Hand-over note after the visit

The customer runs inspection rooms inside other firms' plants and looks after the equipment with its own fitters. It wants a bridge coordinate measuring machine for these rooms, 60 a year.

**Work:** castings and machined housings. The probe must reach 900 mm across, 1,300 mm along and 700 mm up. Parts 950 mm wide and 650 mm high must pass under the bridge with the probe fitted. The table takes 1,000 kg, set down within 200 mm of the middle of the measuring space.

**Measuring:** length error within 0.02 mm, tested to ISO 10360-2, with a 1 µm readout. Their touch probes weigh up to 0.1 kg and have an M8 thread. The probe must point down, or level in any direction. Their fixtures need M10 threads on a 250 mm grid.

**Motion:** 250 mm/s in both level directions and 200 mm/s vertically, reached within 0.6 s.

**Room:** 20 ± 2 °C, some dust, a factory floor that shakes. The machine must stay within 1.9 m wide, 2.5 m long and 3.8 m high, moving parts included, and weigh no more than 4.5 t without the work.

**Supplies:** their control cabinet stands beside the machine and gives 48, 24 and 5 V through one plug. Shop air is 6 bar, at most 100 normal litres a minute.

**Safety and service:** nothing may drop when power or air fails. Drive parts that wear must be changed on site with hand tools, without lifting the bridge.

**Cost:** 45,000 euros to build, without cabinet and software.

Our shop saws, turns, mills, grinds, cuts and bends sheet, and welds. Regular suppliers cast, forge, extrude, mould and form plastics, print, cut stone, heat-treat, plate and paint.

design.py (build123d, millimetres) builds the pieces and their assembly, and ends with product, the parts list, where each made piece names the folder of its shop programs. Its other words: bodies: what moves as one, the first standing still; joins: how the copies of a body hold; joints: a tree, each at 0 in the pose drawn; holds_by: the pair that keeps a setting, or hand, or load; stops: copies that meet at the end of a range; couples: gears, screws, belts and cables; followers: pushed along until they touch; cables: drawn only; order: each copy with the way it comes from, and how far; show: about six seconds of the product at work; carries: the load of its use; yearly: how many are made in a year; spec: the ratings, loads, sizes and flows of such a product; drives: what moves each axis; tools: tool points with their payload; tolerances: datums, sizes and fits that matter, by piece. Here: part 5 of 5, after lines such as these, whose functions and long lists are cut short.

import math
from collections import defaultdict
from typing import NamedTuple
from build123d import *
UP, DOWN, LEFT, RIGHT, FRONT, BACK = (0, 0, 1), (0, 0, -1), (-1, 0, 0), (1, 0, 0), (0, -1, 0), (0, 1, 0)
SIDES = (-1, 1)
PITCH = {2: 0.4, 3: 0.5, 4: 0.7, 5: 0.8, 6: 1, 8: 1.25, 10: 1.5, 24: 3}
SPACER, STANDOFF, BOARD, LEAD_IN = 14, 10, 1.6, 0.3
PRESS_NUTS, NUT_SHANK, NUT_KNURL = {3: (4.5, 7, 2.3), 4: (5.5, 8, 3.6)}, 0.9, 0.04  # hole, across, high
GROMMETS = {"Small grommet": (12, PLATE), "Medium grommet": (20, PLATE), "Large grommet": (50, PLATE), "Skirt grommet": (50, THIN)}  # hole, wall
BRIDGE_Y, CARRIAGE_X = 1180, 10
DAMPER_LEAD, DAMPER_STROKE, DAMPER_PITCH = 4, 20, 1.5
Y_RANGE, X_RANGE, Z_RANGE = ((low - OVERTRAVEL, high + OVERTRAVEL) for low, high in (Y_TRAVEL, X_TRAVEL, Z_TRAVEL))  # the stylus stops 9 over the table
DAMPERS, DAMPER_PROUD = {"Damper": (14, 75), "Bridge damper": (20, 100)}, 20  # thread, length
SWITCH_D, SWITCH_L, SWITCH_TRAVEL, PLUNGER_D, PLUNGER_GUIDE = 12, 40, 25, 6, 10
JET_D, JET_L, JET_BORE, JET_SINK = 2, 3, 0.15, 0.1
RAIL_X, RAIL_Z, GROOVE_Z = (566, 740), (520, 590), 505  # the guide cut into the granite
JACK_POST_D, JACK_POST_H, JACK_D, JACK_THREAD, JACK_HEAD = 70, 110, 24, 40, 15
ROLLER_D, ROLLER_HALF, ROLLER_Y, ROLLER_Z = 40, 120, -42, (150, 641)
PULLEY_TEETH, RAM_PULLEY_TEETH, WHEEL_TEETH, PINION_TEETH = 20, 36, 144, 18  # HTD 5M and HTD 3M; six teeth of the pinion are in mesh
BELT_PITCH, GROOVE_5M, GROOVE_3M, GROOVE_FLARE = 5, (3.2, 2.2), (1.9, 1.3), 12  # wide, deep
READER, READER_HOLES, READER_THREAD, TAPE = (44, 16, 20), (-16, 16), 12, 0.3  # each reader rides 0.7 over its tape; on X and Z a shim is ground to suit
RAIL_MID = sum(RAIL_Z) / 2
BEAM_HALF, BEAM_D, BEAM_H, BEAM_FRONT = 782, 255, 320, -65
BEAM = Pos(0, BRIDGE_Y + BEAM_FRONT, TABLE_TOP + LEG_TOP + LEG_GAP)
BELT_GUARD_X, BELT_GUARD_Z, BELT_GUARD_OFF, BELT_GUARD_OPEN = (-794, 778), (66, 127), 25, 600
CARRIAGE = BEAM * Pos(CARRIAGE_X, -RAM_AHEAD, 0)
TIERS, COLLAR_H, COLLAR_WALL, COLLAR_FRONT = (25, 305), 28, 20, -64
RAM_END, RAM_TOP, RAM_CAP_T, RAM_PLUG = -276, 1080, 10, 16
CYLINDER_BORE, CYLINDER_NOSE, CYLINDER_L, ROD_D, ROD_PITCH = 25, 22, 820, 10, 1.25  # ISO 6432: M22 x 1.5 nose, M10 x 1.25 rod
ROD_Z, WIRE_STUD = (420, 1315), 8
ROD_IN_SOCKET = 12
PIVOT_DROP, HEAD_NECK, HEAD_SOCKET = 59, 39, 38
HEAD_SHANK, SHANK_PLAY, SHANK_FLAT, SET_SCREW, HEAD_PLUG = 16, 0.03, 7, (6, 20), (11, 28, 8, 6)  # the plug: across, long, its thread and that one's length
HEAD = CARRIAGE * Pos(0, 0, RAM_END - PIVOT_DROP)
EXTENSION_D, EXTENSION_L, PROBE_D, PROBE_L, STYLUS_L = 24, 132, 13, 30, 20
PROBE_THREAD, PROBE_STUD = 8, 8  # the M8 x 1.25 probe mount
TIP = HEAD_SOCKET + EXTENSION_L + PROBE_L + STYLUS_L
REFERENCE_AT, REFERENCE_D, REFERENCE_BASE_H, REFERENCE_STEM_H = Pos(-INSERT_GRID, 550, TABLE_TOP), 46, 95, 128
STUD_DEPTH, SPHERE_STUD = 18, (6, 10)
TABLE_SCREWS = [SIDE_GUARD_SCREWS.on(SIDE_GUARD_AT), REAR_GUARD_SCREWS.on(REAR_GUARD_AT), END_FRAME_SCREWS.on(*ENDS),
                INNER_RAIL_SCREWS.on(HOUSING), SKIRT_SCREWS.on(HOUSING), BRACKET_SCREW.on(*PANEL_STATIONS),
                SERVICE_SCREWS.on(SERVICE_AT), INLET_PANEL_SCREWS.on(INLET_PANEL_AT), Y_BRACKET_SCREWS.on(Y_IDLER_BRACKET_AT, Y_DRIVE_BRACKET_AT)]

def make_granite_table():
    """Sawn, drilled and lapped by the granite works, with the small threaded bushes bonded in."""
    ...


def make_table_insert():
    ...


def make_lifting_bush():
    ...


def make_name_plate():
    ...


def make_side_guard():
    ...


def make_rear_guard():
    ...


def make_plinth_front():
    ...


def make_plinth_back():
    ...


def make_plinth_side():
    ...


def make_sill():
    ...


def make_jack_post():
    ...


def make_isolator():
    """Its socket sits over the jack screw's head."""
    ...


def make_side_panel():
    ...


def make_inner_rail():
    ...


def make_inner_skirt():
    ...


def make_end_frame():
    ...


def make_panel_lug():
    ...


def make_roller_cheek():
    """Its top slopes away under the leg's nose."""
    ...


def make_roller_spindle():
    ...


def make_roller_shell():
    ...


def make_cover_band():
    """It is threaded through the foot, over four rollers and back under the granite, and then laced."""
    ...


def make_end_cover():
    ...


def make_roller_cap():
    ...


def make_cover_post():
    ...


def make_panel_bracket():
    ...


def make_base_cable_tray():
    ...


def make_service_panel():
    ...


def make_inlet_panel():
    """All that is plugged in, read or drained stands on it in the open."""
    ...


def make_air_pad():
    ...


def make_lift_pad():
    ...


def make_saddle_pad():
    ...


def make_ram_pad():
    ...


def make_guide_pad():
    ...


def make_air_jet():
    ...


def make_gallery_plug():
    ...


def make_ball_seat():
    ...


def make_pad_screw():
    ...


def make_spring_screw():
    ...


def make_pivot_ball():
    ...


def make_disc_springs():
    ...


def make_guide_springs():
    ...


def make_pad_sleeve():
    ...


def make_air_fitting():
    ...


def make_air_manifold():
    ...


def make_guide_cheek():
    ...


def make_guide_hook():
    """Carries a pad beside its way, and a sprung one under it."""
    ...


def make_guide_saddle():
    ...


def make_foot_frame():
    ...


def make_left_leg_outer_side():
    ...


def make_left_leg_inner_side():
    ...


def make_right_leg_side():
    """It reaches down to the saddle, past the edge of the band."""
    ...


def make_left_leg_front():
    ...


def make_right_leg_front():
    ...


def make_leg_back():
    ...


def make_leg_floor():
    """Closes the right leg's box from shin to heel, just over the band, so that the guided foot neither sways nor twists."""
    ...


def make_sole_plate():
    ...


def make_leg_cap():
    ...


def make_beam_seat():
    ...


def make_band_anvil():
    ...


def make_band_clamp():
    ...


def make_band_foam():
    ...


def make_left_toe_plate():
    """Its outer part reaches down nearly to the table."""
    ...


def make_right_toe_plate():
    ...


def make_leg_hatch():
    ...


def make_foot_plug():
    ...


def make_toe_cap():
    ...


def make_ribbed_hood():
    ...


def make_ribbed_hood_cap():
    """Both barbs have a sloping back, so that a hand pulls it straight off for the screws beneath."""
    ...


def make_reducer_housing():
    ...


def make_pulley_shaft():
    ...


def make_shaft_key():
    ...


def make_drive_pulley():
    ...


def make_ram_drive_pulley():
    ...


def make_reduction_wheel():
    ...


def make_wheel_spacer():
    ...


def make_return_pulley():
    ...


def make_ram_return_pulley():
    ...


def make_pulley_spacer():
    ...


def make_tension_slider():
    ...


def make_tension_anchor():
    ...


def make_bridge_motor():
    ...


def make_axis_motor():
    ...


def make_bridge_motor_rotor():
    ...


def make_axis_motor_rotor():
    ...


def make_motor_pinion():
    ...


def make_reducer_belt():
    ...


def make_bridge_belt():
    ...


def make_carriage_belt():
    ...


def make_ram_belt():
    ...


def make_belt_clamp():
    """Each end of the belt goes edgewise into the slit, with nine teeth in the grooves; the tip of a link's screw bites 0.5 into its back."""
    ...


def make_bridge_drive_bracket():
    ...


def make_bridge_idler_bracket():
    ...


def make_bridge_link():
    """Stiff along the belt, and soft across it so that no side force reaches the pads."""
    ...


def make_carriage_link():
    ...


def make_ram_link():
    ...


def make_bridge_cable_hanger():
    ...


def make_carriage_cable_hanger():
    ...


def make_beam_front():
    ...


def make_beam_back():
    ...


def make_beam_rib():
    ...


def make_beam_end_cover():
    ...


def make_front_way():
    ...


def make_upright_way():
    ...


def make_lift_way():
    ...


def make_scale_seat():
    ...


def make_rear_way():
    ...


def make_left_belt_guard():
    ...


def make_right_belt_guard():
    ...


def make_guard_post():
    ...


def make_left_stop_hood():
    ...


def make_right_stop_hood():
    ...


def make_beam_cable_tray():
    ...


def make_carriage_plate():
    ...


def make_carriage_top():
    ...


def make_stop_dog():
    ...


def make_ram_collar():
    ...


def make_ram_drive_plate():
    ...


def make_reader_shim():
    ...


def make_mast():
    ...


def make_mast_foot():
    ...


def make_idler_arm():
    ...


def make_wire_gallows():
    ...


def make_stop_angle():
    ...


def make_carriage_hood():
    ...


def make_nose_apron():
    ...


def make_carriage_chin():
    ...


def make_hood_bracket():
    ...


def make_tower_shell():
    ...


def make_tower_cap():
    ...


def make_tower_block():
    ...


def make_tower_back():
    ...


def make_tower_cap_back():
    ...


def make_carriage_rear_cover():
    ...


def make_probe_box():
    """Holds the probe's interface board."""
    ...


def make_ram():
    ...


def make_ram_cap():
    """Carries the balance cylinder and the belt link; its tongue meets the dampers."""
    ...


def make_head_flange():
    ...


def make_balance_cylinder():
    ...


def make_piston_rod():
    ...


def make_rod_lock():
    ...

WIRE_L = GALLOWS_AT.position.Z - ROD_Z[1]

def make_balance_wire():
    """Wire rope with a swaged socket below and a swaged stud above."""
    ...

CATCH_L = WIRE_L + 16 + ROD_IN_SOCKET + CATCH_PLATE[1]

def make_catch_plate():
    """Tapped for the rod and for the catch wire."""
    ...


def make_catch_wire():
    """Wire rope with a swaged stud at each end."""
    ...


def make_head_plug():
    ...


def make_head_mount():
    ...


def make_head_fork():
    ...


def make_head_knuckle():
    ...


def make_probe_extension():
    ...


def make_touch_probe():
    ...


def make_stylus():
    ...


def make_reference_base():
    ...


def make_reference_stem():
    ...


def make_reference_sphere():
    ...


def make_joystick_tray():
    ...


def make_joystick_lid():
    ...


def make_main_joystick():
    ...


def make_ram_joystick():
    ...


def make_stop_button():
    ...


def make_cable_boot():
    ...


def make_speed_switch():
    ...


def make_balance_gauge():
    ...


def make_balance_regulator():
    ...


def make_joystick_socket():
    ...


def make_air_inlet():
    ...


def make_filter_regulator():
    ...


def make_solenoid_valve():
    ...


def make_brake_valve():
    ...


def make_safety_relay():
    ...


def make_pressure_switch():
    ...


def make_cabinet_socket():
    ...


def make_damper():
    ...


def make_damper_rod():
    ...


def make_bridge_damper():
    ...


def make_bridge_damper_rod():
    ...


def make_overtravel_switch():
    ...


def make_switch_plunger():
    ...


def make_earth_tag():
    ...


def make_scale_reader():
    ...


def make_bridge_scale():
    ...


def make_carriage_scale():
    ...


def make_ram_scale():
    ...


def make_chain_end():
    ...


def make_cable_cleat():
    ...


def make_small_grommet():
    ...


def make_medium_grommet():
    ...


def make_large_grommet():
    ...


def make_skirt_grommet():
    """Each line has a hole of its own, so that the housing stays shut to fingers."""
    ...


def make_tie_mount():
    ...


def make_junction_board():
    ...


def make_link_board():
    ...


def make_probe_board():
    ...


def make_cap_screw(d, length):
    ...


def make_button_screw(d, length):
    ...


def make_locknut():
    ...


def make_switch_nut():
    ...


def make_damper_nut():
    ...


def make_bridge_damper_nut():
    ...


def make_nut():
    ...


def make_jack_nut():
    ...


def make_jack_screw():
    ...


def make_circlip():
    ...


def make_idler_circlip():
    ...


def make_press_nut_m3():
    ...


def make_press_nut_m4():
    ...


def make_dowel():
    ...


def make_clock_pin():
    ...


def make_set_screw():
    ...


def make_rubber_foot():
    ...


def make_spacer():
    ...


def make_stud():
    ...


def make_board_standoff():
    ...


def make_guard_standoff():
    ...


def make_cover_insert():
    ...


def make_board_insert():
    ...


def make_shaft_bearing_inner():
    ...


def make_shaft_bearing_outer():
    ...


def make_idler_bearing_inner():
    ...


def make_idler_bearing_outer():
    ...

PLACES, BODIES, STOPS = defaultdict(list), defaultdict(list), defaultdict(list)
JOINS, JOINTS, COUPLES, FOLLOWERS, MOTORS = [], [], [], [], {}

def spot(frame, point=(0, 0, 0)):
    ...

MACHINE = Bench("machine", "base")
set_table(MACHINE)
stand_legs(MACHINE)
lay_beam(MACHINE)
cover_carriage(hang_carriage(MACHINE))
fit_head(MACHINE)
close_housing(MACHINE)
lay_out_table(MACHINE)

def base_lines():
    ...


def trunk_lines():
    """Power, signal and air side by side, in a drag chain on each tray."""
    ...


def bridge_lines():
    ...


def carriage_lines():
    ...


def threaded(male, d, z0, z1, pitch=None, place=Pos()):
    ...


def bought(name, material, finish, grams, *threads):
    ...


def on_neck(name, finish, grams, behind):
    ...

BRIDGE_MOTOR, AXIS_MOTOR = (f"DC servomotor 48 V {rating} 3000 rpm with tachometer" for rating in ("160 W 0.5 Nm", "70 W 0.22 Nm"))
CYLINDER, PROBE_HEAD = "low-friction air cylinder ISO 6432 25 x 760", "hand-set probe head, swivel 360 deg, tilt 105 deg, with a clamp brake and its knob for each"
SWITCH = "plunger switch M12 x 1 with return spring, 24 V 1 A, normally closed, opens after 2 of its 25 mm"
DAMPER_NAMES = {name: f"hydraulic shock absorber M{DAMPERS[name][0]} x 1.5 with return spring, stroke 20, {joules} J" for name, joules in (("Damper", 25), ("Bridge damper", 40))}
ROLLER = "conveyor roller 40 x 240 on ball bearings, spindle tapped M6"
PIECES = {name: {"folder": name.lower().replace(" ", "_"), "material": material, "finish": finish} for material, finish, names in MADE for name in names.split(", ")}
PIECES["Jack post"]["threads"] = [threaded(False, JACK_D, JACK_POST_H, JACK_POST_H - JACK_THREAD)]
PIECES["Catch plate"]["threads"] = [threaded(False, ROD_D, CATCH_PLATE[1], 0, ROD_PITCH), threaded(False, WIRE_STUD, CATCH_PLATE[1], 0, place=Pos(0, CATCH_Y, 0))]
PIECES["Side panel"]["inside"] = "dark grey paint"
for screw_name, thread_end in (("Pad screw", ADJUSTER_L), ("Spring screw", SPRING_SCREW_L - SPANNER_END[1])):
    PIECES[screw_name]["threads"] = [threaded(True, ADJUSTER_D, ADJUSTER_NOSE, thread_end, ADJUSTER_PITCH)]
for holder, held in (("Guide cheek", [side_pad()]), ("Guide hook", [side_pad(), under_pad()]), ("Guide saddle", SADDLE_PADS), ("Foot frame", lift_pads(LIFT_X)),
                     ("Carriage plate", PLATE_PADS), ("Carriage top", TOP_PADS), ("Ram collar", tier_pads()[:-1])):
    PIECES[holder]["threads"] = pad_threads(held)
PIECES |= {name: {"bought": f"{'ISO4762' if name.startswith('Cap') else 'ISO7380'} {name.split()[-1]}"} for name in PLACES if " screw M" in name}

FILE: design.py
PIECES |= {name: {"bought": size} for name, size in {
    "Locknut": "ISO4035 M16x1", "Nut": "ISO4032 M8", "Jack nut": "ISO4032 M24", "Switch nut": "ISO4035 M12x1", "Pivot ball": "BALL 10", "Stud": "ROD M10x30", "Dowel": "ISO2338 6x16",
    "Damper nut": "ISO4035 M14x1.5", "Bridge damper nut": "ISO4035 M20x1.5", "Clock pin": "ISO2338 3x20", "Set screw": "ISO4026 M6x20", "Rubber foot": "FOOT 10x3",
    "Gallery plug": "ISO4026 M5x4", "Cover insert": "INSERT M4x8", "Board insert": "INSERT M3x4", "Shaft bearing inner": "BEARING 6001", "Shaft bearing outer": "BEARING 6001",
    "Idler bearing inner": "BEARING 608", "Idler bearing outer": "BEARING 608"}.items()}
PIECES |= {
    "Granite table": bought("granite machine table 1540 x 2040 x 370, grade 00, with guide", "granite", "#3a3c3b paint", 3165000,
                            *(threaded(False, p.d, -p.grip, -p.length - 2 * PITCH[p.d], place=place) for p in TABLE_SCREWS for place in p.places)),
    "Isolator": bought("rubber-and-steel machine mount 160 x 48, 25 kN", "steel", "black rubber", 3200),
    "Jack screw": bought("hexagon head jack screw M24 x 120, class 8.8", "steel", "zinc steel", 520, threaded(True, JACK_D, 0, -120)),
    "Spacer": bought("round spacer 10 x 5.3 x 14", "aluminium", "aluminium", 2),
    **{name: bought(f"hexagon standoff M3 x {height}, male and female", "brass", "brass", height / 5, threaded(True, 3, 0, -6), threaded(False, 3, height, height - 7))
       for name, height in (("Board standoff", STANDOFF), ("Guard standoff", BELT_GUARD_OFF))},
    "Circlip": bought("internal circlip DIN 472 28 x 1.2", "spring steel", "blackened steel", 2) | {"flexible": True},
    "Idler circlip": bought("internal circlip DIN 472 22 x 1", "spring steel", "blackened steel", 1) | {"flexible": True},
    **{f"Press nut M{d}": bought(f"knurled press nut M{d}, hardened", "steel", "zinc steel", d / 2 - 0.9, threaded(False, d, height, -NUT_SHANK)) for d, (_, _, height) in PRESS_NUTS.items()},
    "Band foam": bought("self-adhesive foam strip 6 x 6", "foam", "black rubber", 1),
    "Earth tag": bought("toothed earth ring terminal M4", "brass", "tin", 1),
    "Air jet": bought("sapphire orifice 0.15 mm in a brass bush 2 x 3", "brass", "brass", 0.06),
    **{name: bought(f"grommet for a {hole} mm hole in {wall} mm plate", "rubber", "black rubber", hole // 10) for name, (hole, wall) in GROMMETS.items()},
    "Skirt grommet": bought("membrane grommet for five lines, for a 50 mm hole in 1.5 mm plate", "rubber", "black rubber", 10),
    "Shaft key": bought("parallel key DIN 6885 A 4 x 4 x 16", "steel", "steel", 2),
    "Wheel spacer": bought("spacer ring 16 x 12.1 x 3", "steel", "steel", 2),
    "Drive pulley": bought("timing pulley HTD 5M 20 teeth, flanged, bore 12 with keyway", "aluminium", "aluminium", 32),
    "Ram drive pulley": bought("timing pulley HTD 5M 36 teeth, flanged, bore 12 with keyway", "aluminium", "aluminium", 120),
    "Reduction wheel": bought("timing pulley HTD 3M 144 teeth, bore 12 with keyway", "aluminium", "aluminium", 670),
    "Pad sleeve": bought("silicone sleeve 11 x 1 x 9", "silicone rubber", "grey rubber", 0.4),
    "Guide springs": bought("disc spring stack DIN 2093 A10, 2 nests of 3 discs, free height 3.5", "spring steel", "blackened steel", 2),
    "Disc springs": bought("disc spring stack DIN 2093 A10, 3 discs, free height 2.25", "spring steel", "blackened steel", 1),
    "Air fitting": bought("push-in fitting M5 for 4 mm tube", "brass", "nickel", 3, threaded(True, 5, 0, -4)),
    "Air manifold": bought("push-in air distributor 2 x 6 mm, 10 x 4 mm, with plugs", "PBT-GF30", "grey plastic", 46),
    "Filter regulator": bought("air filter-regulator with water trap and gauge, 0.01 um, 10 bar, push-in ports 8 mm", "aluminium", "grey paint", 380),
    "Solenoid valve": bought("3/2 solenoid air valve 24 V 3 W, 10 bar, push-in ports 8 mm in, 6 and 4 mm out", "aluminium", "black plastic", 160),
    "Brake valve": bought("3/2 solenoid air valve 24 V 1 W, normally closed and vented, push-in ports 4 mm", "PBT-GF30", "black plastic", 35),
    "Safety relay": bought("emergency stop relay 24 V 2 W, two channels, monitored reset, three force-guided contacts 6 A", "PA6", "yellow plastic", 190),
    "Pressure switch": bought("air pressure switch 1 to 10 bar, 24 V 2 A, push-in port 4 mm", "PA6", "black plastic", 70),
    "Air inlet": on_neck("bulkhead push-in fitting for 8 mm tube", "nickel", 25, 20),
    "Balance regulator": on_neck("miniature precision air regulator 0 to 8 bar, panel mount", "chrome", 60, 26),
    "Balance gauge": on_neck("pressure gauge 34 mm 0 to 10 bar, panel mount", "chrome", 35, 13),
    "Balance cylinder": bought(CYLINDER, "stainless steel", "stainless steel", 660, threaded(True, CYLINDER_NOSE, 0, 20, 1.5)),
    "Piston rod": bought(CYLINDER, "stainless steel", "chrome", 575, threaded(True, ROD_D, ROD_Z[1] - ROD_Z[0], ROD_Z[1] - ROD_Z[0] - 22, ROD_PITCH)),
    "Rod lock": bought("rod lock brake for 10 mm rod, spring applied, air released, 490 N", "aluminium", "black paint", 140),
    "Balance wire": bought("wire rope 2.5 mm with a swaged M10 x 1.25 socket and M8 stud", "stainless steel", "stainless steel", 50,
                           threaded(False, ROD_D, -ROD_IN_SOCKET, 3, ROD_PITCH), threaded(True, WIRE_STUD, WIRE_L + 16, WIRE_L - 30)),
    "Catch wire": bought("wire rope 2.5 mm with two swaged M8 studs, breaking load at least 3 kN", "stainless steel", "stainless steel", 35,
                         threaded(True, WIRE_STUD, 0, 20), threaded(True, WIRE_STUD, CATCH_L, CATCH_L - 46)),
    "Bridge motor": bought(BRIDGE_MOTOR, "steel", "black paint", 1300),
    "Bridge motor rotor": bought(BRIDGE_MOTOR, "steel", "steel", 450),
    "Axis motor": bought(AXIS_MOTOR, "steel", "black paint", 850),
    "Axis motor rotor": bought(AXIS_MOTOR, "steel", "steel", 250),
    "Motor pinion": bought("timing pulley HTD 3M 18 teeth, flanged, 6 mm D-bore", "aluminium", "aluminium", 8),
    "Reducer belt": bought("toothed belt HTD 522-3M-15", "rubber", "black rubber", 20),
    "Bridge belt": bought("toothed belt HTD 5M-15, glass cord, open length 3340", "rubber", "black rubber", 200),
    "Carriage belt": bought("toothed belt HTD 5M-15, glass cord, open length 2860", "rubber", "black rubber", 170),
    "Ram belt": bought("toothed belt HTD 5M-15, glass cord, open length 2530", "rubber", "black rubber", 150),
    "Cover band": bought("flat belt of elastic coated fabric 215 x 1 x 5330, with a lace joint", "fabric", "#34332c rubber", 1150),
    "Roller spindle": bought(ROLLER, "steel", "zinc steel", 210, *(threaded(False, 6, s * ROLLER_HALF, s * (ROLLER_HALF - 16)) for s in SIDES)),
    "Roller shell": bought(ROLLER, "aluminium", "aluminium", 190),
    "Bridge scale": bought("steel tape scale 20 um x 1400, distance-coded marks", "stainless steel", "gold", 25),
    "Carriage scale": bought("steel tape scale 20 um x 1280, distance-coded marks", "stainless steel", "black paint", 24),
    "Ram scale": bought("steel tape scale 20 um x 890, distance-coded marks", "stainless steel", "black paint", 13),
    "Scale reader": bought("optical linear encoder reader 5 V, 1 um", "aluminium", "black paint", 35, *(threaded(False, 4, 0, READER_THREAD, place=Pos(x, 0, 0)) for x in READER_HOLES)),
    **{name: bought(DAMPER_NAMES[name], "steel", "blackened steel", grams, threaded(True, d, -DAMPER_STROKE, -DAMPER_STROKE - length, DAMPER_PITCH))
       for (name, (d, length)), grams in zip(DAMPERS.items(), (70, 200))},
    **{f"{name} rod": bought(DAMPER_NAMES[name], "steel", "chrome", 7) for name in DAMPERS},
    "Overtravel switch": bought(SWITCH, "brass", "nickel", 20, threaded(True, SWITCH_D, -SWITCH_TRAVEL, -SWITCH_TRAVEL - SWITCH_L, 1)),
    "Switch plunger": bought(SWITCH, "stainless steel", "stainless steel", 6),
    "Chain end": bought("end link of a drag chain 52 x 22, bend radius 75", "PA6", "black plastic", 25),
    "Cable cleat": bought("strain relief cleat for three cables", "PA6", "black plastic", 8),
    "Tie mount": bought("self-adhesive cable tie mount 28 x 28", "PA6", "black plastic", 2),
    "Cabinet socket": bought("keyed circular flange socket, 48 poles, 13 A", "aluminium", "dark grey paint", 90),
    "Joystick socket": on_neck("keyed circular panel socket with plug, 10 poles", "nickel", 40, 16),
    "Main joystick": on_neck("miniature two-axis joystick 5 V", "#1c1d1e plastic", 45, 28),
    "Ram joystick": on_neck("miniature one-axis joystick 5 V", "#1c1d1e plastic", 35, 28),
    "Stop button": on_neck("emergency stop button 16 mm, two break contacts, 24 V 3 A", "#e0451c plastic", 30, 28),
    "Speed switch": on_neck("rocker switch 24 V, fast and creep", "white plastic", 15, 20),
    "Cable boot": on_neck("cable gland M16 with bend protector", "white plastic", 12, 12),
    "Foot plug": bought("blanking plug for a 60 mm hole", "LDPE", "#34332c plastic", 12),
    "Head plug": bought("keyed cable plug M8 x 1, 3 poles", "brass", "nickel", 10, threaded(True, HEAD_PLUG[2], 0, -HEAD_PLUG[3], 1)),
    "Head mount": bought(PROBE_HEAD, "aluminium", "chrome", 220, threaded(False, HEAD_PLUG[2], 0, -HEAD_PLUG[3] - 2, 1, Pos(0, 0, PIVOT_DROP + RAM_PLUG))),
    "Head fork": bought(PROBE_HEAD, "aluminium", "chrome", 250),
    "Head knuckle": bought(PROBE_HEAD, "aluminium", "chrome", 180, threaded(False, PROBE_THREAD, -HEAD_SOCKET, PROBE_STUD + 3 - HEAD_SOCKET)),
    "Probe extension": bought("probe extension bar 24 x 132, M8, with centre contact", "aluminium", "aluminium", 90, threaded(True, PROBE_THREAD, 0, PROBE_STUD),
                              threaded(False, PROBE_THREAD, -EXTENSION_L, PROBE_STUD + 2 - EXTENSION_L)),
    "Touch probe": bought("touch-trigger probe 13 mm, M8", "stainless steel", "stainless steel", 22, threaded(True, PROBE_THREAD, 0, PROBE_STUD), threaded(False, 2, -PROBE_L, 5 - PROBE_L)),
    "Stylus": bought("stylus M2 x 20 with 4 mm ruby ball", "stainless steel", "stainless steel", 1, threaded(True, 2, 0, 3)),
    "Reference sphere": bought("reference sphere 46 mm with M6 stud", "steel", "chrome", 410, threaded(True, SPHERE_STUD[0], 0, -SPHERE_STUD[1])),
}


def copies(piece, shape):
    return [place * shape for place in PLACES[piece]]


if __name__ == "__main__":
    assembly = Compound(children=[
        *copies("Sill", make_sill()),  # Sill
        *copies("Jack post", make_jack_post()),  # Jack post
        *copies("Plinth front", make_plinth_front()),  # Plinth front
        *copies("Plinth back", make_plinth_back()),  # Plinth back
        *copies("Plinth side", make_plinth_side()),  # Plinth side
        *copies("Jack nut", make_jack_nut()),  # Jack nut
        *copies("Jack screw", make_jack_screw()),  # Jack screw
        *copies("Isolator", make_isolator()),  # Isolator
        *copies("Granite table", make_granite_table()),  # Granite table
        *copies("Table insert", make_table_insert()),  # Table insert
        *copies("Lifting bush", make_lifting_bush()),  # Lifting bush
        *copies("Name plate", make_name_plate()),  # Name plate
        *copies("Bridge scale", make_bridge_scale()),  # Bridge scale
        *copies("Inner rail", make_inner_rail()),  # Inner rail
        *copies("Inner skirt", make_inner_skirt()),  # Inner skirt
        *copies("Skirt grommet", make_skirt_grommet()),  # Skirt grommet
        *copies("Service panel", make_service_panel()),  # Service panel
        *copies("Press nut M4", make_press_nut_m4()),  # Press nut M4
        *copies("Earth tag", make_earth_tag()),  # Earth tag
        *copies("Board standoff", make_board_standoff()),  # Board standoff
        *copies("Junction board", make_junction_board()),  # Junction board
        *copies("Filter regulator", make_filter_regulator()),  # Filter regulator
        *copies("Solenoid valve", make_solenoid_valve()),  # Solenoid valve
        *copies("Pressure switch", make_pressure_switch()),  # Pressure switch
        *copies("Safety relay", make_safety_relay()),  # Safety relay
        *copies("Inlet panel", make_inlet_panel()),  # Inlet panel
        *copies("Cabinet socket", make_cabinet_socket()),  # Cabinet socket
        *copies("Joystick socket", make_joystick_socket()),  # Joystick socket
        *copies("Locknut", make_locknut()),  # Locknut
        *copies("Air inlet", make_air_inlet()),  # Air inlet
        *copies("Spacer", make_spacer()),  # Spacer
        *copies("Bridge drive bracket", make_bridge_drive_bracket()),  # Bridge drive bracket
        *copies("Reducer housing", make_reducer_housing()),  # Reducer housing
        *copies("Circlip", make_circlip()),  # Circlip
        *copies("Shaft bearing outer", make_shaft_bearing_outer()),  # Shaft bearing outer
        *copies("Shaft bearing inner", make_shaft_bearing_inner()),  # Shaft bearing inner
        *copies("Pulley shaft", make_pulley_shaft()),  # Pulley shaft
        *copies("Wheel spacer", make_wheel_spacer()),  # Wheel spacer
        *copies("Shaft key", make_shaft_key()),  # Shaft key
        *copies("Drive pulley", make_drive_pulley()),  # Drive pulley
        *copies("Reduction wheel", make_reduction_wheel()),  # Reduction wheel
        *copies("Bridge motor", make_bridge_motor()),  # Bridge motor
        *copies("Bridge motor rotor", make_bridge_motor_rotor()),  # Bridge motor rotor
        *copies("Motor pinion", make_motor_pinion()),  # Motor pinion
        *copies("Reducer belt", make_reducer_belt()),  # Reducer belt
        *copies("Bridge idler bracket", make_bridge_idler_bracket()),  # Bridge idler bracket
        *copies("Return pulley", make_return_pulley()),  # Return pulley
        *copies("Idler bearing inner", make_idler_bearing_inner()),  # Idler bearing inner
        *copies("Idler bearing outer", make_idler_bearing_outer()),  # Idler bearing outer
        *copies("Idler circlip", make_idler_circlip()),  # Idler circlip
        *copies("Pulley spacer", make_pulley_spacer()),  # Pulley spacer
        *copies("Tension anchor", make_tension_anchor()),  # Tension anchor
        *copies("Tension slider", make_tension_slider()),  # Tension slider
        *copies("Bridge belt", make_bridge_belt()),  # Bridge belt
        *copies("Left leg outer side", make_left_leg_outer_side()),  # Left leg outer side
        *copies("Sole plate", make_sole_plate()),  # Sole plate
        *copies("Leg cap", make_leg_cap()),  # Leg cap
        *copies("Left leg front", make_left_leg_front()),  # Left leg front
        *copies("Leg back", make_leg_back()),  # Leg back
        *copies("Left leg inner side", make_left_leg_inner_side()),  # Left leg inner side
        *copies("Dowel", make_dowel()),  # Dowel
        *copies("Leg hatch", make_leg_hatch()),  # Leg hatch
        *copies("Toe cap", make_toe_cap()),  # Toe cap
        *copies("Left toe plate", make_left_toe_plate()),  # Left toe plate
        *copies("Foot plug", make_foot_plug()),  # Foot plug
        *copies("Foot frame", make_foot_frame()),  # Foot frame
        *copies("Pad screw", make_pad_screw()),  # Pad screw
        *copies("Pad sleeve", make_pad_sleeve()),  # Pad sleeve
        *copies("Pivot ball", make_pivot_ball()),  # Pivot ball
        *copies("Lift pad", make_lift_pad()),  # Lift pad
        *copies("Air jet", make_air_jet()),  # Air jet
        *copies("Ball seat", make_ball_seat()),  # Ball seat
        *copies("Air fitting", make_air_fitting()),  # Air fitting
        *copies("Gallery plug", make_gallery_plug()),  # Gallery plug
        *copies("Right leg side", make_right_leg_side()),  # Right leg side
        *copies("Right leg front", make_right_leg_front()),  # Right leg front
        *copies("Leg floor", make_leg_floor()),  # Leg floor
        *copies("Band anvil", make_band_anvil()),  # Band anvil
        *copies("Ribbed hood", make_ribbed_hood()),  # Ribbed hood
        *copies("Right toe plate", make_right_toe_plate()),  # Right toe plate
        *copies("Ribbed hood cap", make_ribbed_hood_cap()),  # Ribbed hood cap
        *copies("Guide saddle", make_guide_saddle()),  # Guide saddle
        *copies("Saddle pad", make_saddle_pad()),  # Saddle pad
        *copies("Guide cheek", make_guide_cheek()),  # Guide cheek
        *copies("Clock pin", make_clock_pin()),  # Clock pin
        *copies("Spring screw", make_spring_screw()),  # Spring screw
        *copies("Guide springs", make_guide_springs()),  # Guide springs
        *copies("Guide pad", make_guide_pad()),  # Guide pad
        *copies("Air pad", make_air_pad()),  # Air pad
        *copies("Guide hook", make_guide_hook()),  # Guide hook
        *copies("Disc springs", make_disc_springs()),  # Disc springs
        *copies("Air manifold", make_air_manifold()),  # Air manifold
        *copies("Scale reader", make_scale_reader()),  # Scale reader
        *copies("Bridge link", make_bridge_link()),  # Bridge link
        *copies("Belt clamp", make_belt_clamp()),  # Belt clamp
        *copies("Bridge cable hanger", make_bridge_cable_hanger()),  # Bridge cable hanger
        *copies("Chain end", make_chain_end()),  # Chain end
        *copies("Cable cleat", make_cable_cleat()),  # Cable cleat
        *copies("Beam front", make_beam_front()),  # Beam front
        *copies("Beam rib", make_beam_rib()),  # Beam rib
        *copies("Beam back", make_beam_back()),  # Beam back
        *copies("Front way", make_front_way()),  # Front way
        *copies("Upright way", make_upright_way()),  # Upright way
        *copies("Lift way", make_lift_way()),  # Lift way
        *copies("Rear way", make_rear_way()),  # Rear way
        *copies("Beam seat", make_beam_seat()),  # Beam seat
        *copies("Scale seat", make_scale_seat()),  # Scale seat
        *copies("Carriage scale", make_carriage_scale()),  # Carriage scale
        *copies("Large grommet", make_large_grommet()),  # Large grommet
        *copies("Medium grommet", make_medium_grommet()),  # Medium grommet
        *copies("Link board", make_link_board()),  # Link board
        *copies("Beam cable tray", make_beam_cable_tray()),  # Beam cable tray
        *copies("Axis motor", make_axis_motor()),  # Axis motor
        *copies("Axis motor rotor", make_axis_motor_rotor()),  # Axis motor rotor
        *copies("Carriage belt", make_carriage_belt()),  # Carriage belt
        *copies("Carriage link", make_carriage_link()),  # Carriage link
        *copies("Left belt guard", make_left_belt_guard()),  # Left belt guard
        *copies("Right belt guard", make_right_belt_guard()),  # Right belt guard
        *copies("Guard post", make_guard_post()),  # Guard post
        *copies("Guard standoff", make_guard_standoff()),  # Guard standoff
        *copies("Stop angle", make_stop_angle()),  # Stop angle
        *copies("Damper", make_damper()),  # Damper
        *copies("Damper rod", make_damper_rod()),  # Damper rod
        *copies("Damper nut", make_damper_nut()),  # Damper nut
        *copies("Overtravel switch", make_overtravel_switch()),  # Overtravel switch
        *copies("Switch plunger", make_switch_plunger()),  # Switch plunger
        *copies("Switch nut", make_switch_nut()),  # Switch nut
        *copies("Left stop hood", make_left_stop_hood()),  # Left stop hood
        *copies("Beam end cover", make_beam_end_cover()),  # Beam end cover
        *copies("Right stop hood", make_right_stop_hood()),  # Right stop hood
        *copies("Ram drive plate", make_ram_drive_plate()),  # Ram drive plate
        *copies("Reader shim", make_reader_shim()),  # Reader shim
        *copies("Ram drive pulley", make_ram_drive_pulley()),  # Ram drive pulley
        *copies("Ram collar", make_ram_collar()),  # Ram collar
        *copies("Carriage plate", make_carriage_plate()),  # Carriage plate
        *copies("Brake valve", make_brake_valve()),  # Brake valve
        *copies("Ram pad", make_ram_pad()),  # Ram pad
        *copies("Hood bracket", make_hood_bracket()),  # Hood bracket
        *copies("Carriage top", make_carriage_top()),  # Carriage top
        *copies("Stop dog", make_stop_dog()),  # Stop dog
        *copies("Carriage cable hanger", make_carriage_cable_hanger()),  # Carriage cable hanger
        *copies("Mast foot", make_mast_foot()),  # Mast foot
        *copies("Mast", make_mast()),  # Mast
        *copies("Tie mount", make_tie_mount()),  # Tie mount
        *copies("Ram cap", make_ram_cap()),  # Ram cap
        *copies("Balance cylinder", make_balance_cylinder()),  # Balance cylinder
        *copies("Piston rod", make_piston_rod()),  # Piston rod
        *copies("Rod lock", make_rod_lock()),  # Rod lock
        *copies("Ram link", make_ram_link()),  # Ram link
        *copies("Ram", make_ram()),  # Ram
        *copies("Head flange", make_head_flange()),  # Head flange
        *copies("Ram scale", make_ram_scale()),  # Ram scale
        *copies("Idler arm", make_idler_arm()),  # Idler arm
        *copies("Ram return pulley", make_ram_return_pulley()),  # Ram return pulley
        *copies("Ram belt", make_ram_belt()),  # Ram belt
        *copies("Catch plate", make_catch_plate()),  # Catch plate
        *copies("Balance wire", make_balance_wire()),  # Balance wire
        *copies("Catch wire", make_catch_wire()),  # Catch wire
        *copies("Nut", make_nut()),  # Nut
        *copies("Wire gallows", make_wire_gallows()),  # Wire gallows
        *copies("Probe box", make_probe_box()),  # Probe box
        *copies("Board insert", make_board_insert()),  # Board insert
        *copies("Cover insert", make_cover_insert()),  # Cover insert
        *copies("Probe board", make_probe_board()),  # Probe board
        *copies("Carriage chin", make_carriage_chin()),  # Carriage chin
        *copies("Carriage hood", make_carriage_hood()),  # Carriage hood
        *copies("Nose apron", make_nose_apron()),  # Nose apron
        *copies("Balance regulator", make_balance_regulator()),  # Balance regulator
        *copies("Carriage rear cover", make_carriage_rear_cover()),  # Carriage rear cover
        *copies("Tower back", make_tower_back()),  # Tower back
        *copies("Tower shell", make_tower_shell()),  # Tower shell
        *copies("Tower block", make_tower_block()),  # Tower block
        *copies("Balance gauge", make_balance_gauge()),  # Balance gauge
        *copies("Tower cap back", make_tower_cap_back()),  # Tower cap back
        *copies("Tower cap", make_tower_cap()),  # Tower cap
        *copies("Head mount", make_head_mount()),  # Head mount
        *copies("Head fork", make_head_fork()),  # Head fork
        *copies("Head knuckle", make_head_knuckle()),  # Head knuckle
        *copies("Head plug", make_head_plug()),  # Head plug
        *copies("Set screw", make_set_screw()),  # Set screw
        *copies("Probe extension", make_probe_extension()),  # Probe extension
        *copies("Touch probe", make_touch_probe()),  # Touch probe
        *copies("Stylus", make_stylus()),  # Stylus
        *copies("End frame", make_end_frame()),  # End frame
        *copies("Roller cheek", make_roller_cheek()),  # Roller cheek
        *copies("Panel lug", make_panel_lug()),  # Panel lug
        *copies("Bridge damper", make_bridge_damper()),  # Bridge damper
        *copies("Bridge damper rod", make_bridge_damper_rod()),  # Bridge damper rod
        *copies("Bridge damper nut", make_bridge_damper_nut()),  # Bridge damper nut
        *copies("Roller shell", make_roller_shell()),  # Roller shell
        *copies("Roller spindle", make_roller_spindle()),  # Roller spindle
        *copies("Small grommet", make_small_grommet()),  # Small grommet
        *copies("Cover band", make_cover_band()),  # Cover band
        *copies("Band clamp", make_band_clamp()),  # Band clamp
        *copies("Band foam", make_band_foam()),  # Band foam
        *copies("End cover", make_end_cover()),  # End cover
        *copies("Cover post", make_cover_post()),  # Cover post
        *copies("Roller cap", make_roller_cap()),  # Roller cap
        *copies("Base cable tray", make_base_cable_tray()),  # Base cable tray
        *copies("Panel bracket", make_panel_bracket()),  # Panel bracket
        *copies("Side panel", make_side_panel()),  # Side panel
        *copies("Side guard", make_side_guard()),  # Side guard
        *copies("Rear guard", make_rear_guard()),  # Rear guard
        *copies("Stud", make_stud()),  # Stud
        *copies("Reference base", make_reference_base()),  # Reference base
        *copies("Reference stem", make_reference_stem()),  # Reference stem
        *copies("Reference sphere", make_reference_sphere()),  # Reference sphere
        *copies("Joystick lid", make_joystick_lid()),  # Joystick lid
        *copies("Main joystick", make_main_joystick()),  # Main joystick
        *copies("Ram joystick", make_ram_joystick()),  # Ram joystick
        *copies("Stop button", make_stop_button()),  # Stop button
        *copies("Joystick tray", make_joystick_tray()),  # Joystick tray
        *copies("Rubber foot", make_rubber_foot()),  # Rubber foot
        *copies("Press nut M3", make_press_nut_m3()),  # Press nut M3
        *copies("Cable boot", make_cable_boot()),  # Cable boot
        *copies("Speed switch", make_speed_switch()),  # Speed switch
        *copies("Button screw M3x6", make_button_screw(3, 6)),  # Button screw M3x6
        *copies("Button screw M4x8", make_button_screw(4, 8)),  # Button screw M4x8
        *copies("Button screw M4x12", make_button_screw(4, 12)),  # Button screw M4x12
        *copies("Button screw M5x12", make_button_screw(5, 12)),  # Button screw M5x12
        *copies("Button screw M5x25", make_button_screw(5, 25)),  # Button screw M5x25
        *copies("Button screw M8x35", make_button_screw(8, 35)),  # Button screw M8x35
        *copies("Cap screw M10x25", make_cap_screw(10, 25)),  # Cap screw M10x25
        *copies("Cap screw M10x40", make_cap_screw(10, 40)),  # Cap screw M10x40
        *copies("Cap screw M3x6", make_cap_screw(3, 6)),  # Cap screw M3x6
        *copies("Cap screw M4x12", make_cap_screw(4, 12)),  # Cap screw M4x12
        *copies("Cap screw M4x16", make_cap_screw(4, 16)),  # Cap screw M4x16
        *copies("Cap screw M4x25", make_cap_screw(4, 25)),  # Cap screw M4x25
        *copies("Cap screw M4x35", make_cap_screw(4, 35)),  # Cap screw M4x35
        *copies("Cap screw M4x40", make_cap_screw(4, 40)),  # Cap screw M4x40
        *copies("Cap screw M5x12", make_cap_screw(5, 12)),  # Cap screw M5x12
        *copies("Cap screw M5x16", make_cap_screw(5, 16)),  # Cap screw M5x16
        *copies("Cap screw M5x25", make_cap_screw(5, 25)),  # Cap screw M5x25
        *copies("Cap screw M5x35", make_cap_screw(5, 35)),  # Cap screw M5x35
        *copies("Cap screw M6x16", make_cap_screw(6, 16)),  # Cap screw M6x16
        *copies("Cap screw M8x20", make_cap_screw(8, 20)),  # Cap screw M8x20
        *copies("Cap screw M8x25", make_cap_screw(8, 25)),  # Cap screw M8x25
        *copies("Cap screw M8x35", make_cap_screw(8, 35)),  # Cap screw M8x35
        *copies("Cap screw M8x45", make_cap_screw(8, 45)),  # Cap screw M8x45
    ])

product = {
    "name": "Bridge coordinate measuring machine",
    "yearly": 60,
    "pieces": PIECES,
    "bodies": BODIES,
    "joins": JOINS,
    # The carriage's two bare castings are bolted together, drilled and reamed for their dowels through the top, and kept as a pair.
    "tolerances": {"together": [["Carriage plate", "Carriage top"]]},
    "joints": [
        {"name": "Y", "type": "slide", "on": "base", "moves": "bridge", "at": [sum(RAIL_X) / 2, BRIDGE_Y, RAIL_MID], "axis": BACK, "range": Y_RANGE},
        {"name": "X", "type": "slide", "on": "bridge", "moves": "carriage", "at": spot(BEAM, (CARRIAGE_X, BEAM_D / 2, BEAM_H / 2)), "axis": RIGHT, "range": X_RANGE},
        {"name": "Z", "type": "slide", "on": "carriage", "moves": "ram", "at": spot(CARRIAGE, (0, 0, sum(TIERS) / 2)), "axis": UP, "range": Z_RANGE},
        {"name": "swivel", "type": "hinge", "on": "ram", "moves": "swivel", "at": spot(HEAD), "axis": UP, "range": [-180, 180], "holds_by": ["Head mount-1", "Head fork-1"]},
        {"name": "tilt", "type": "hinge", "on": "swivel", "moves": "tilt", "at": spot(HEAD), "axis": RIGHT, "range": [0, 105], "holds_by": ["Head fork-1", "Head knuckle-1"]},
        *JOINTS,
    ],
    "stops": [{"joint": axis, "at": end, "between": pair} for axis, ends in (("Y", Y_RANGE), ("X", X_RANGE), ("Z", Z_RANGE)) for end, pair in zip(ends, STOPS[axis])],

    "followers": FOLLOWERS,
    # Each slide is clamped to its long belt: a turn of the pulley moves it by 5 mm a tooth.
    "couples": [
        {"follows": "Y pulley", "drive": "Y", "ratio": -360 / (BELT_PITCH * PULLEY_TEETH), "between": ["Drive pulley-1", "Belt clamp-1"], "belt": "Bridge belt-1"},
        {"follows": "X pulley", "drive": "X", "ratio": 360 / (BELT_PITCH * PULLEY_TEETH), "between": ["Drive pulley-2", "Belt clamp-2"], "belt": "Carriage belt-1"},
        {"follows": "Z pulley", "drive": "Z", "ratio": 360 / (BELT_PITCH * RAM_PULLEY_TEETH), "between": ["Ram drive pulley-1", "Belt clamp-3"], "belt": "Ram belt-1"},
        *COUPLES,
    ],
    # Motor torque x 8 x 0.9 over the pulley's pitch radius. The air cylinder carries the ram's weight, and its rod lock is the brake.
    "drives": [
        {"joint": "Y", "by": MOTORS["Y"], "rated": 225, "peak": 450, "speed": 250},
        {"joint": "X", "by": MOTORS["X"], "rated": 99, "peak": 200, "speed": 250},
        {"joint": "Z", "by": MOTORS["Z"], "rated": 55, "peak": 165, "speed": 200, "brake": True},
    ],
    "tools": [{"on": "Stylus-1", "at": spot(HEAD, (0, 0, -TIP)), "payload_kg": 0.1}],
    # The cabinet, with its amplifiers, counters, two drive contactors and its start and override buttons, is left out; all rails come from it through the cabinet socket.
    #   48 V, three H-bridges: Y 4 A (8 peak), X 2 A (4 peak), Z 2 A (6 peak). Junction board to the Y motor; the power line to the
    #       beam's link board and the X motor, and on to the carriage's link board and the Z motor. Tachometers share the motors' cables.
    #   24 V 1 A: the solenoid valve of the bearing air; the safety relay, which watches both contacts of the stop button; and the stop loop behind it.
    #       The loop runs through the bearing and balance pressure switches and the Z, X and Y overtravel switches, with a tap to the controller after each pair.
    #       It feeds the junction board's self-holding relay and, by the power line, the brake valve. Whatever opens, both contactors drop, the rod lock
    #       is vented and grips, and both stay so until start is pressed. The override button bridges the overtravel switches alone.
    #   5 V 0.5 A: the three scale readers, by the link boards and the screened signal line to the counters; the probe board, with the probe's
    #       contact by the lead down the ram; the joysticks. The scales' marks give each axis its place after 20 mm either way.
    #   Earth: from the socket to a stud on the service panel, and by the power line's screen to studs on beam and carriage.
    "cables": base_lines() + trunk_lines() + bridge_lines() + carriage_lines(),
    "order": MACHINE.steps,
    "show": [
        {"move": {"Y": REFERENCE_AT.position.Y - HEAD.position.Y, "X": REFERENCE_AT.position.X - CARRIAGE_X, "Z": -250}, "seconds": 2},
        {"move": {"Z": -330}, "seconds": 0.6},
        {"move": {"Z": -300, "X": -200}, "seconds": 0.4},
        {"move": {"Z": -356}, "seconds": 0.4},
        {"move": {"X": -234}, "seconds": 0.4},
        {"move": {"X": 260, "Y": -700, "Z": -100}, "seconds": 2.2},
        {"move": {"tilt": 90, "swivel": 90}, "seconds": 1},
        {"move": {"X": 0, "Y": -200, "Z": 90}, "seconds": 2},
    ],
    "carries": [{"on": ["Granite table-1"], "newtons": 10000}],
    "spec": {"grams": 3800000, "volts": 48, "watts": 350, "mates": [["Table insert-1", "M10"], ["Probe extension-1", "M8"]],
             "flows": [{"of": "air", "bar": 5, "in": spot(PLACES["Air fitting"][0], (0, 0, 2)), "out": spot(PLACES["Air jet"][0], (0, 0, JET_L + 1)), "bore": 1}]},
}
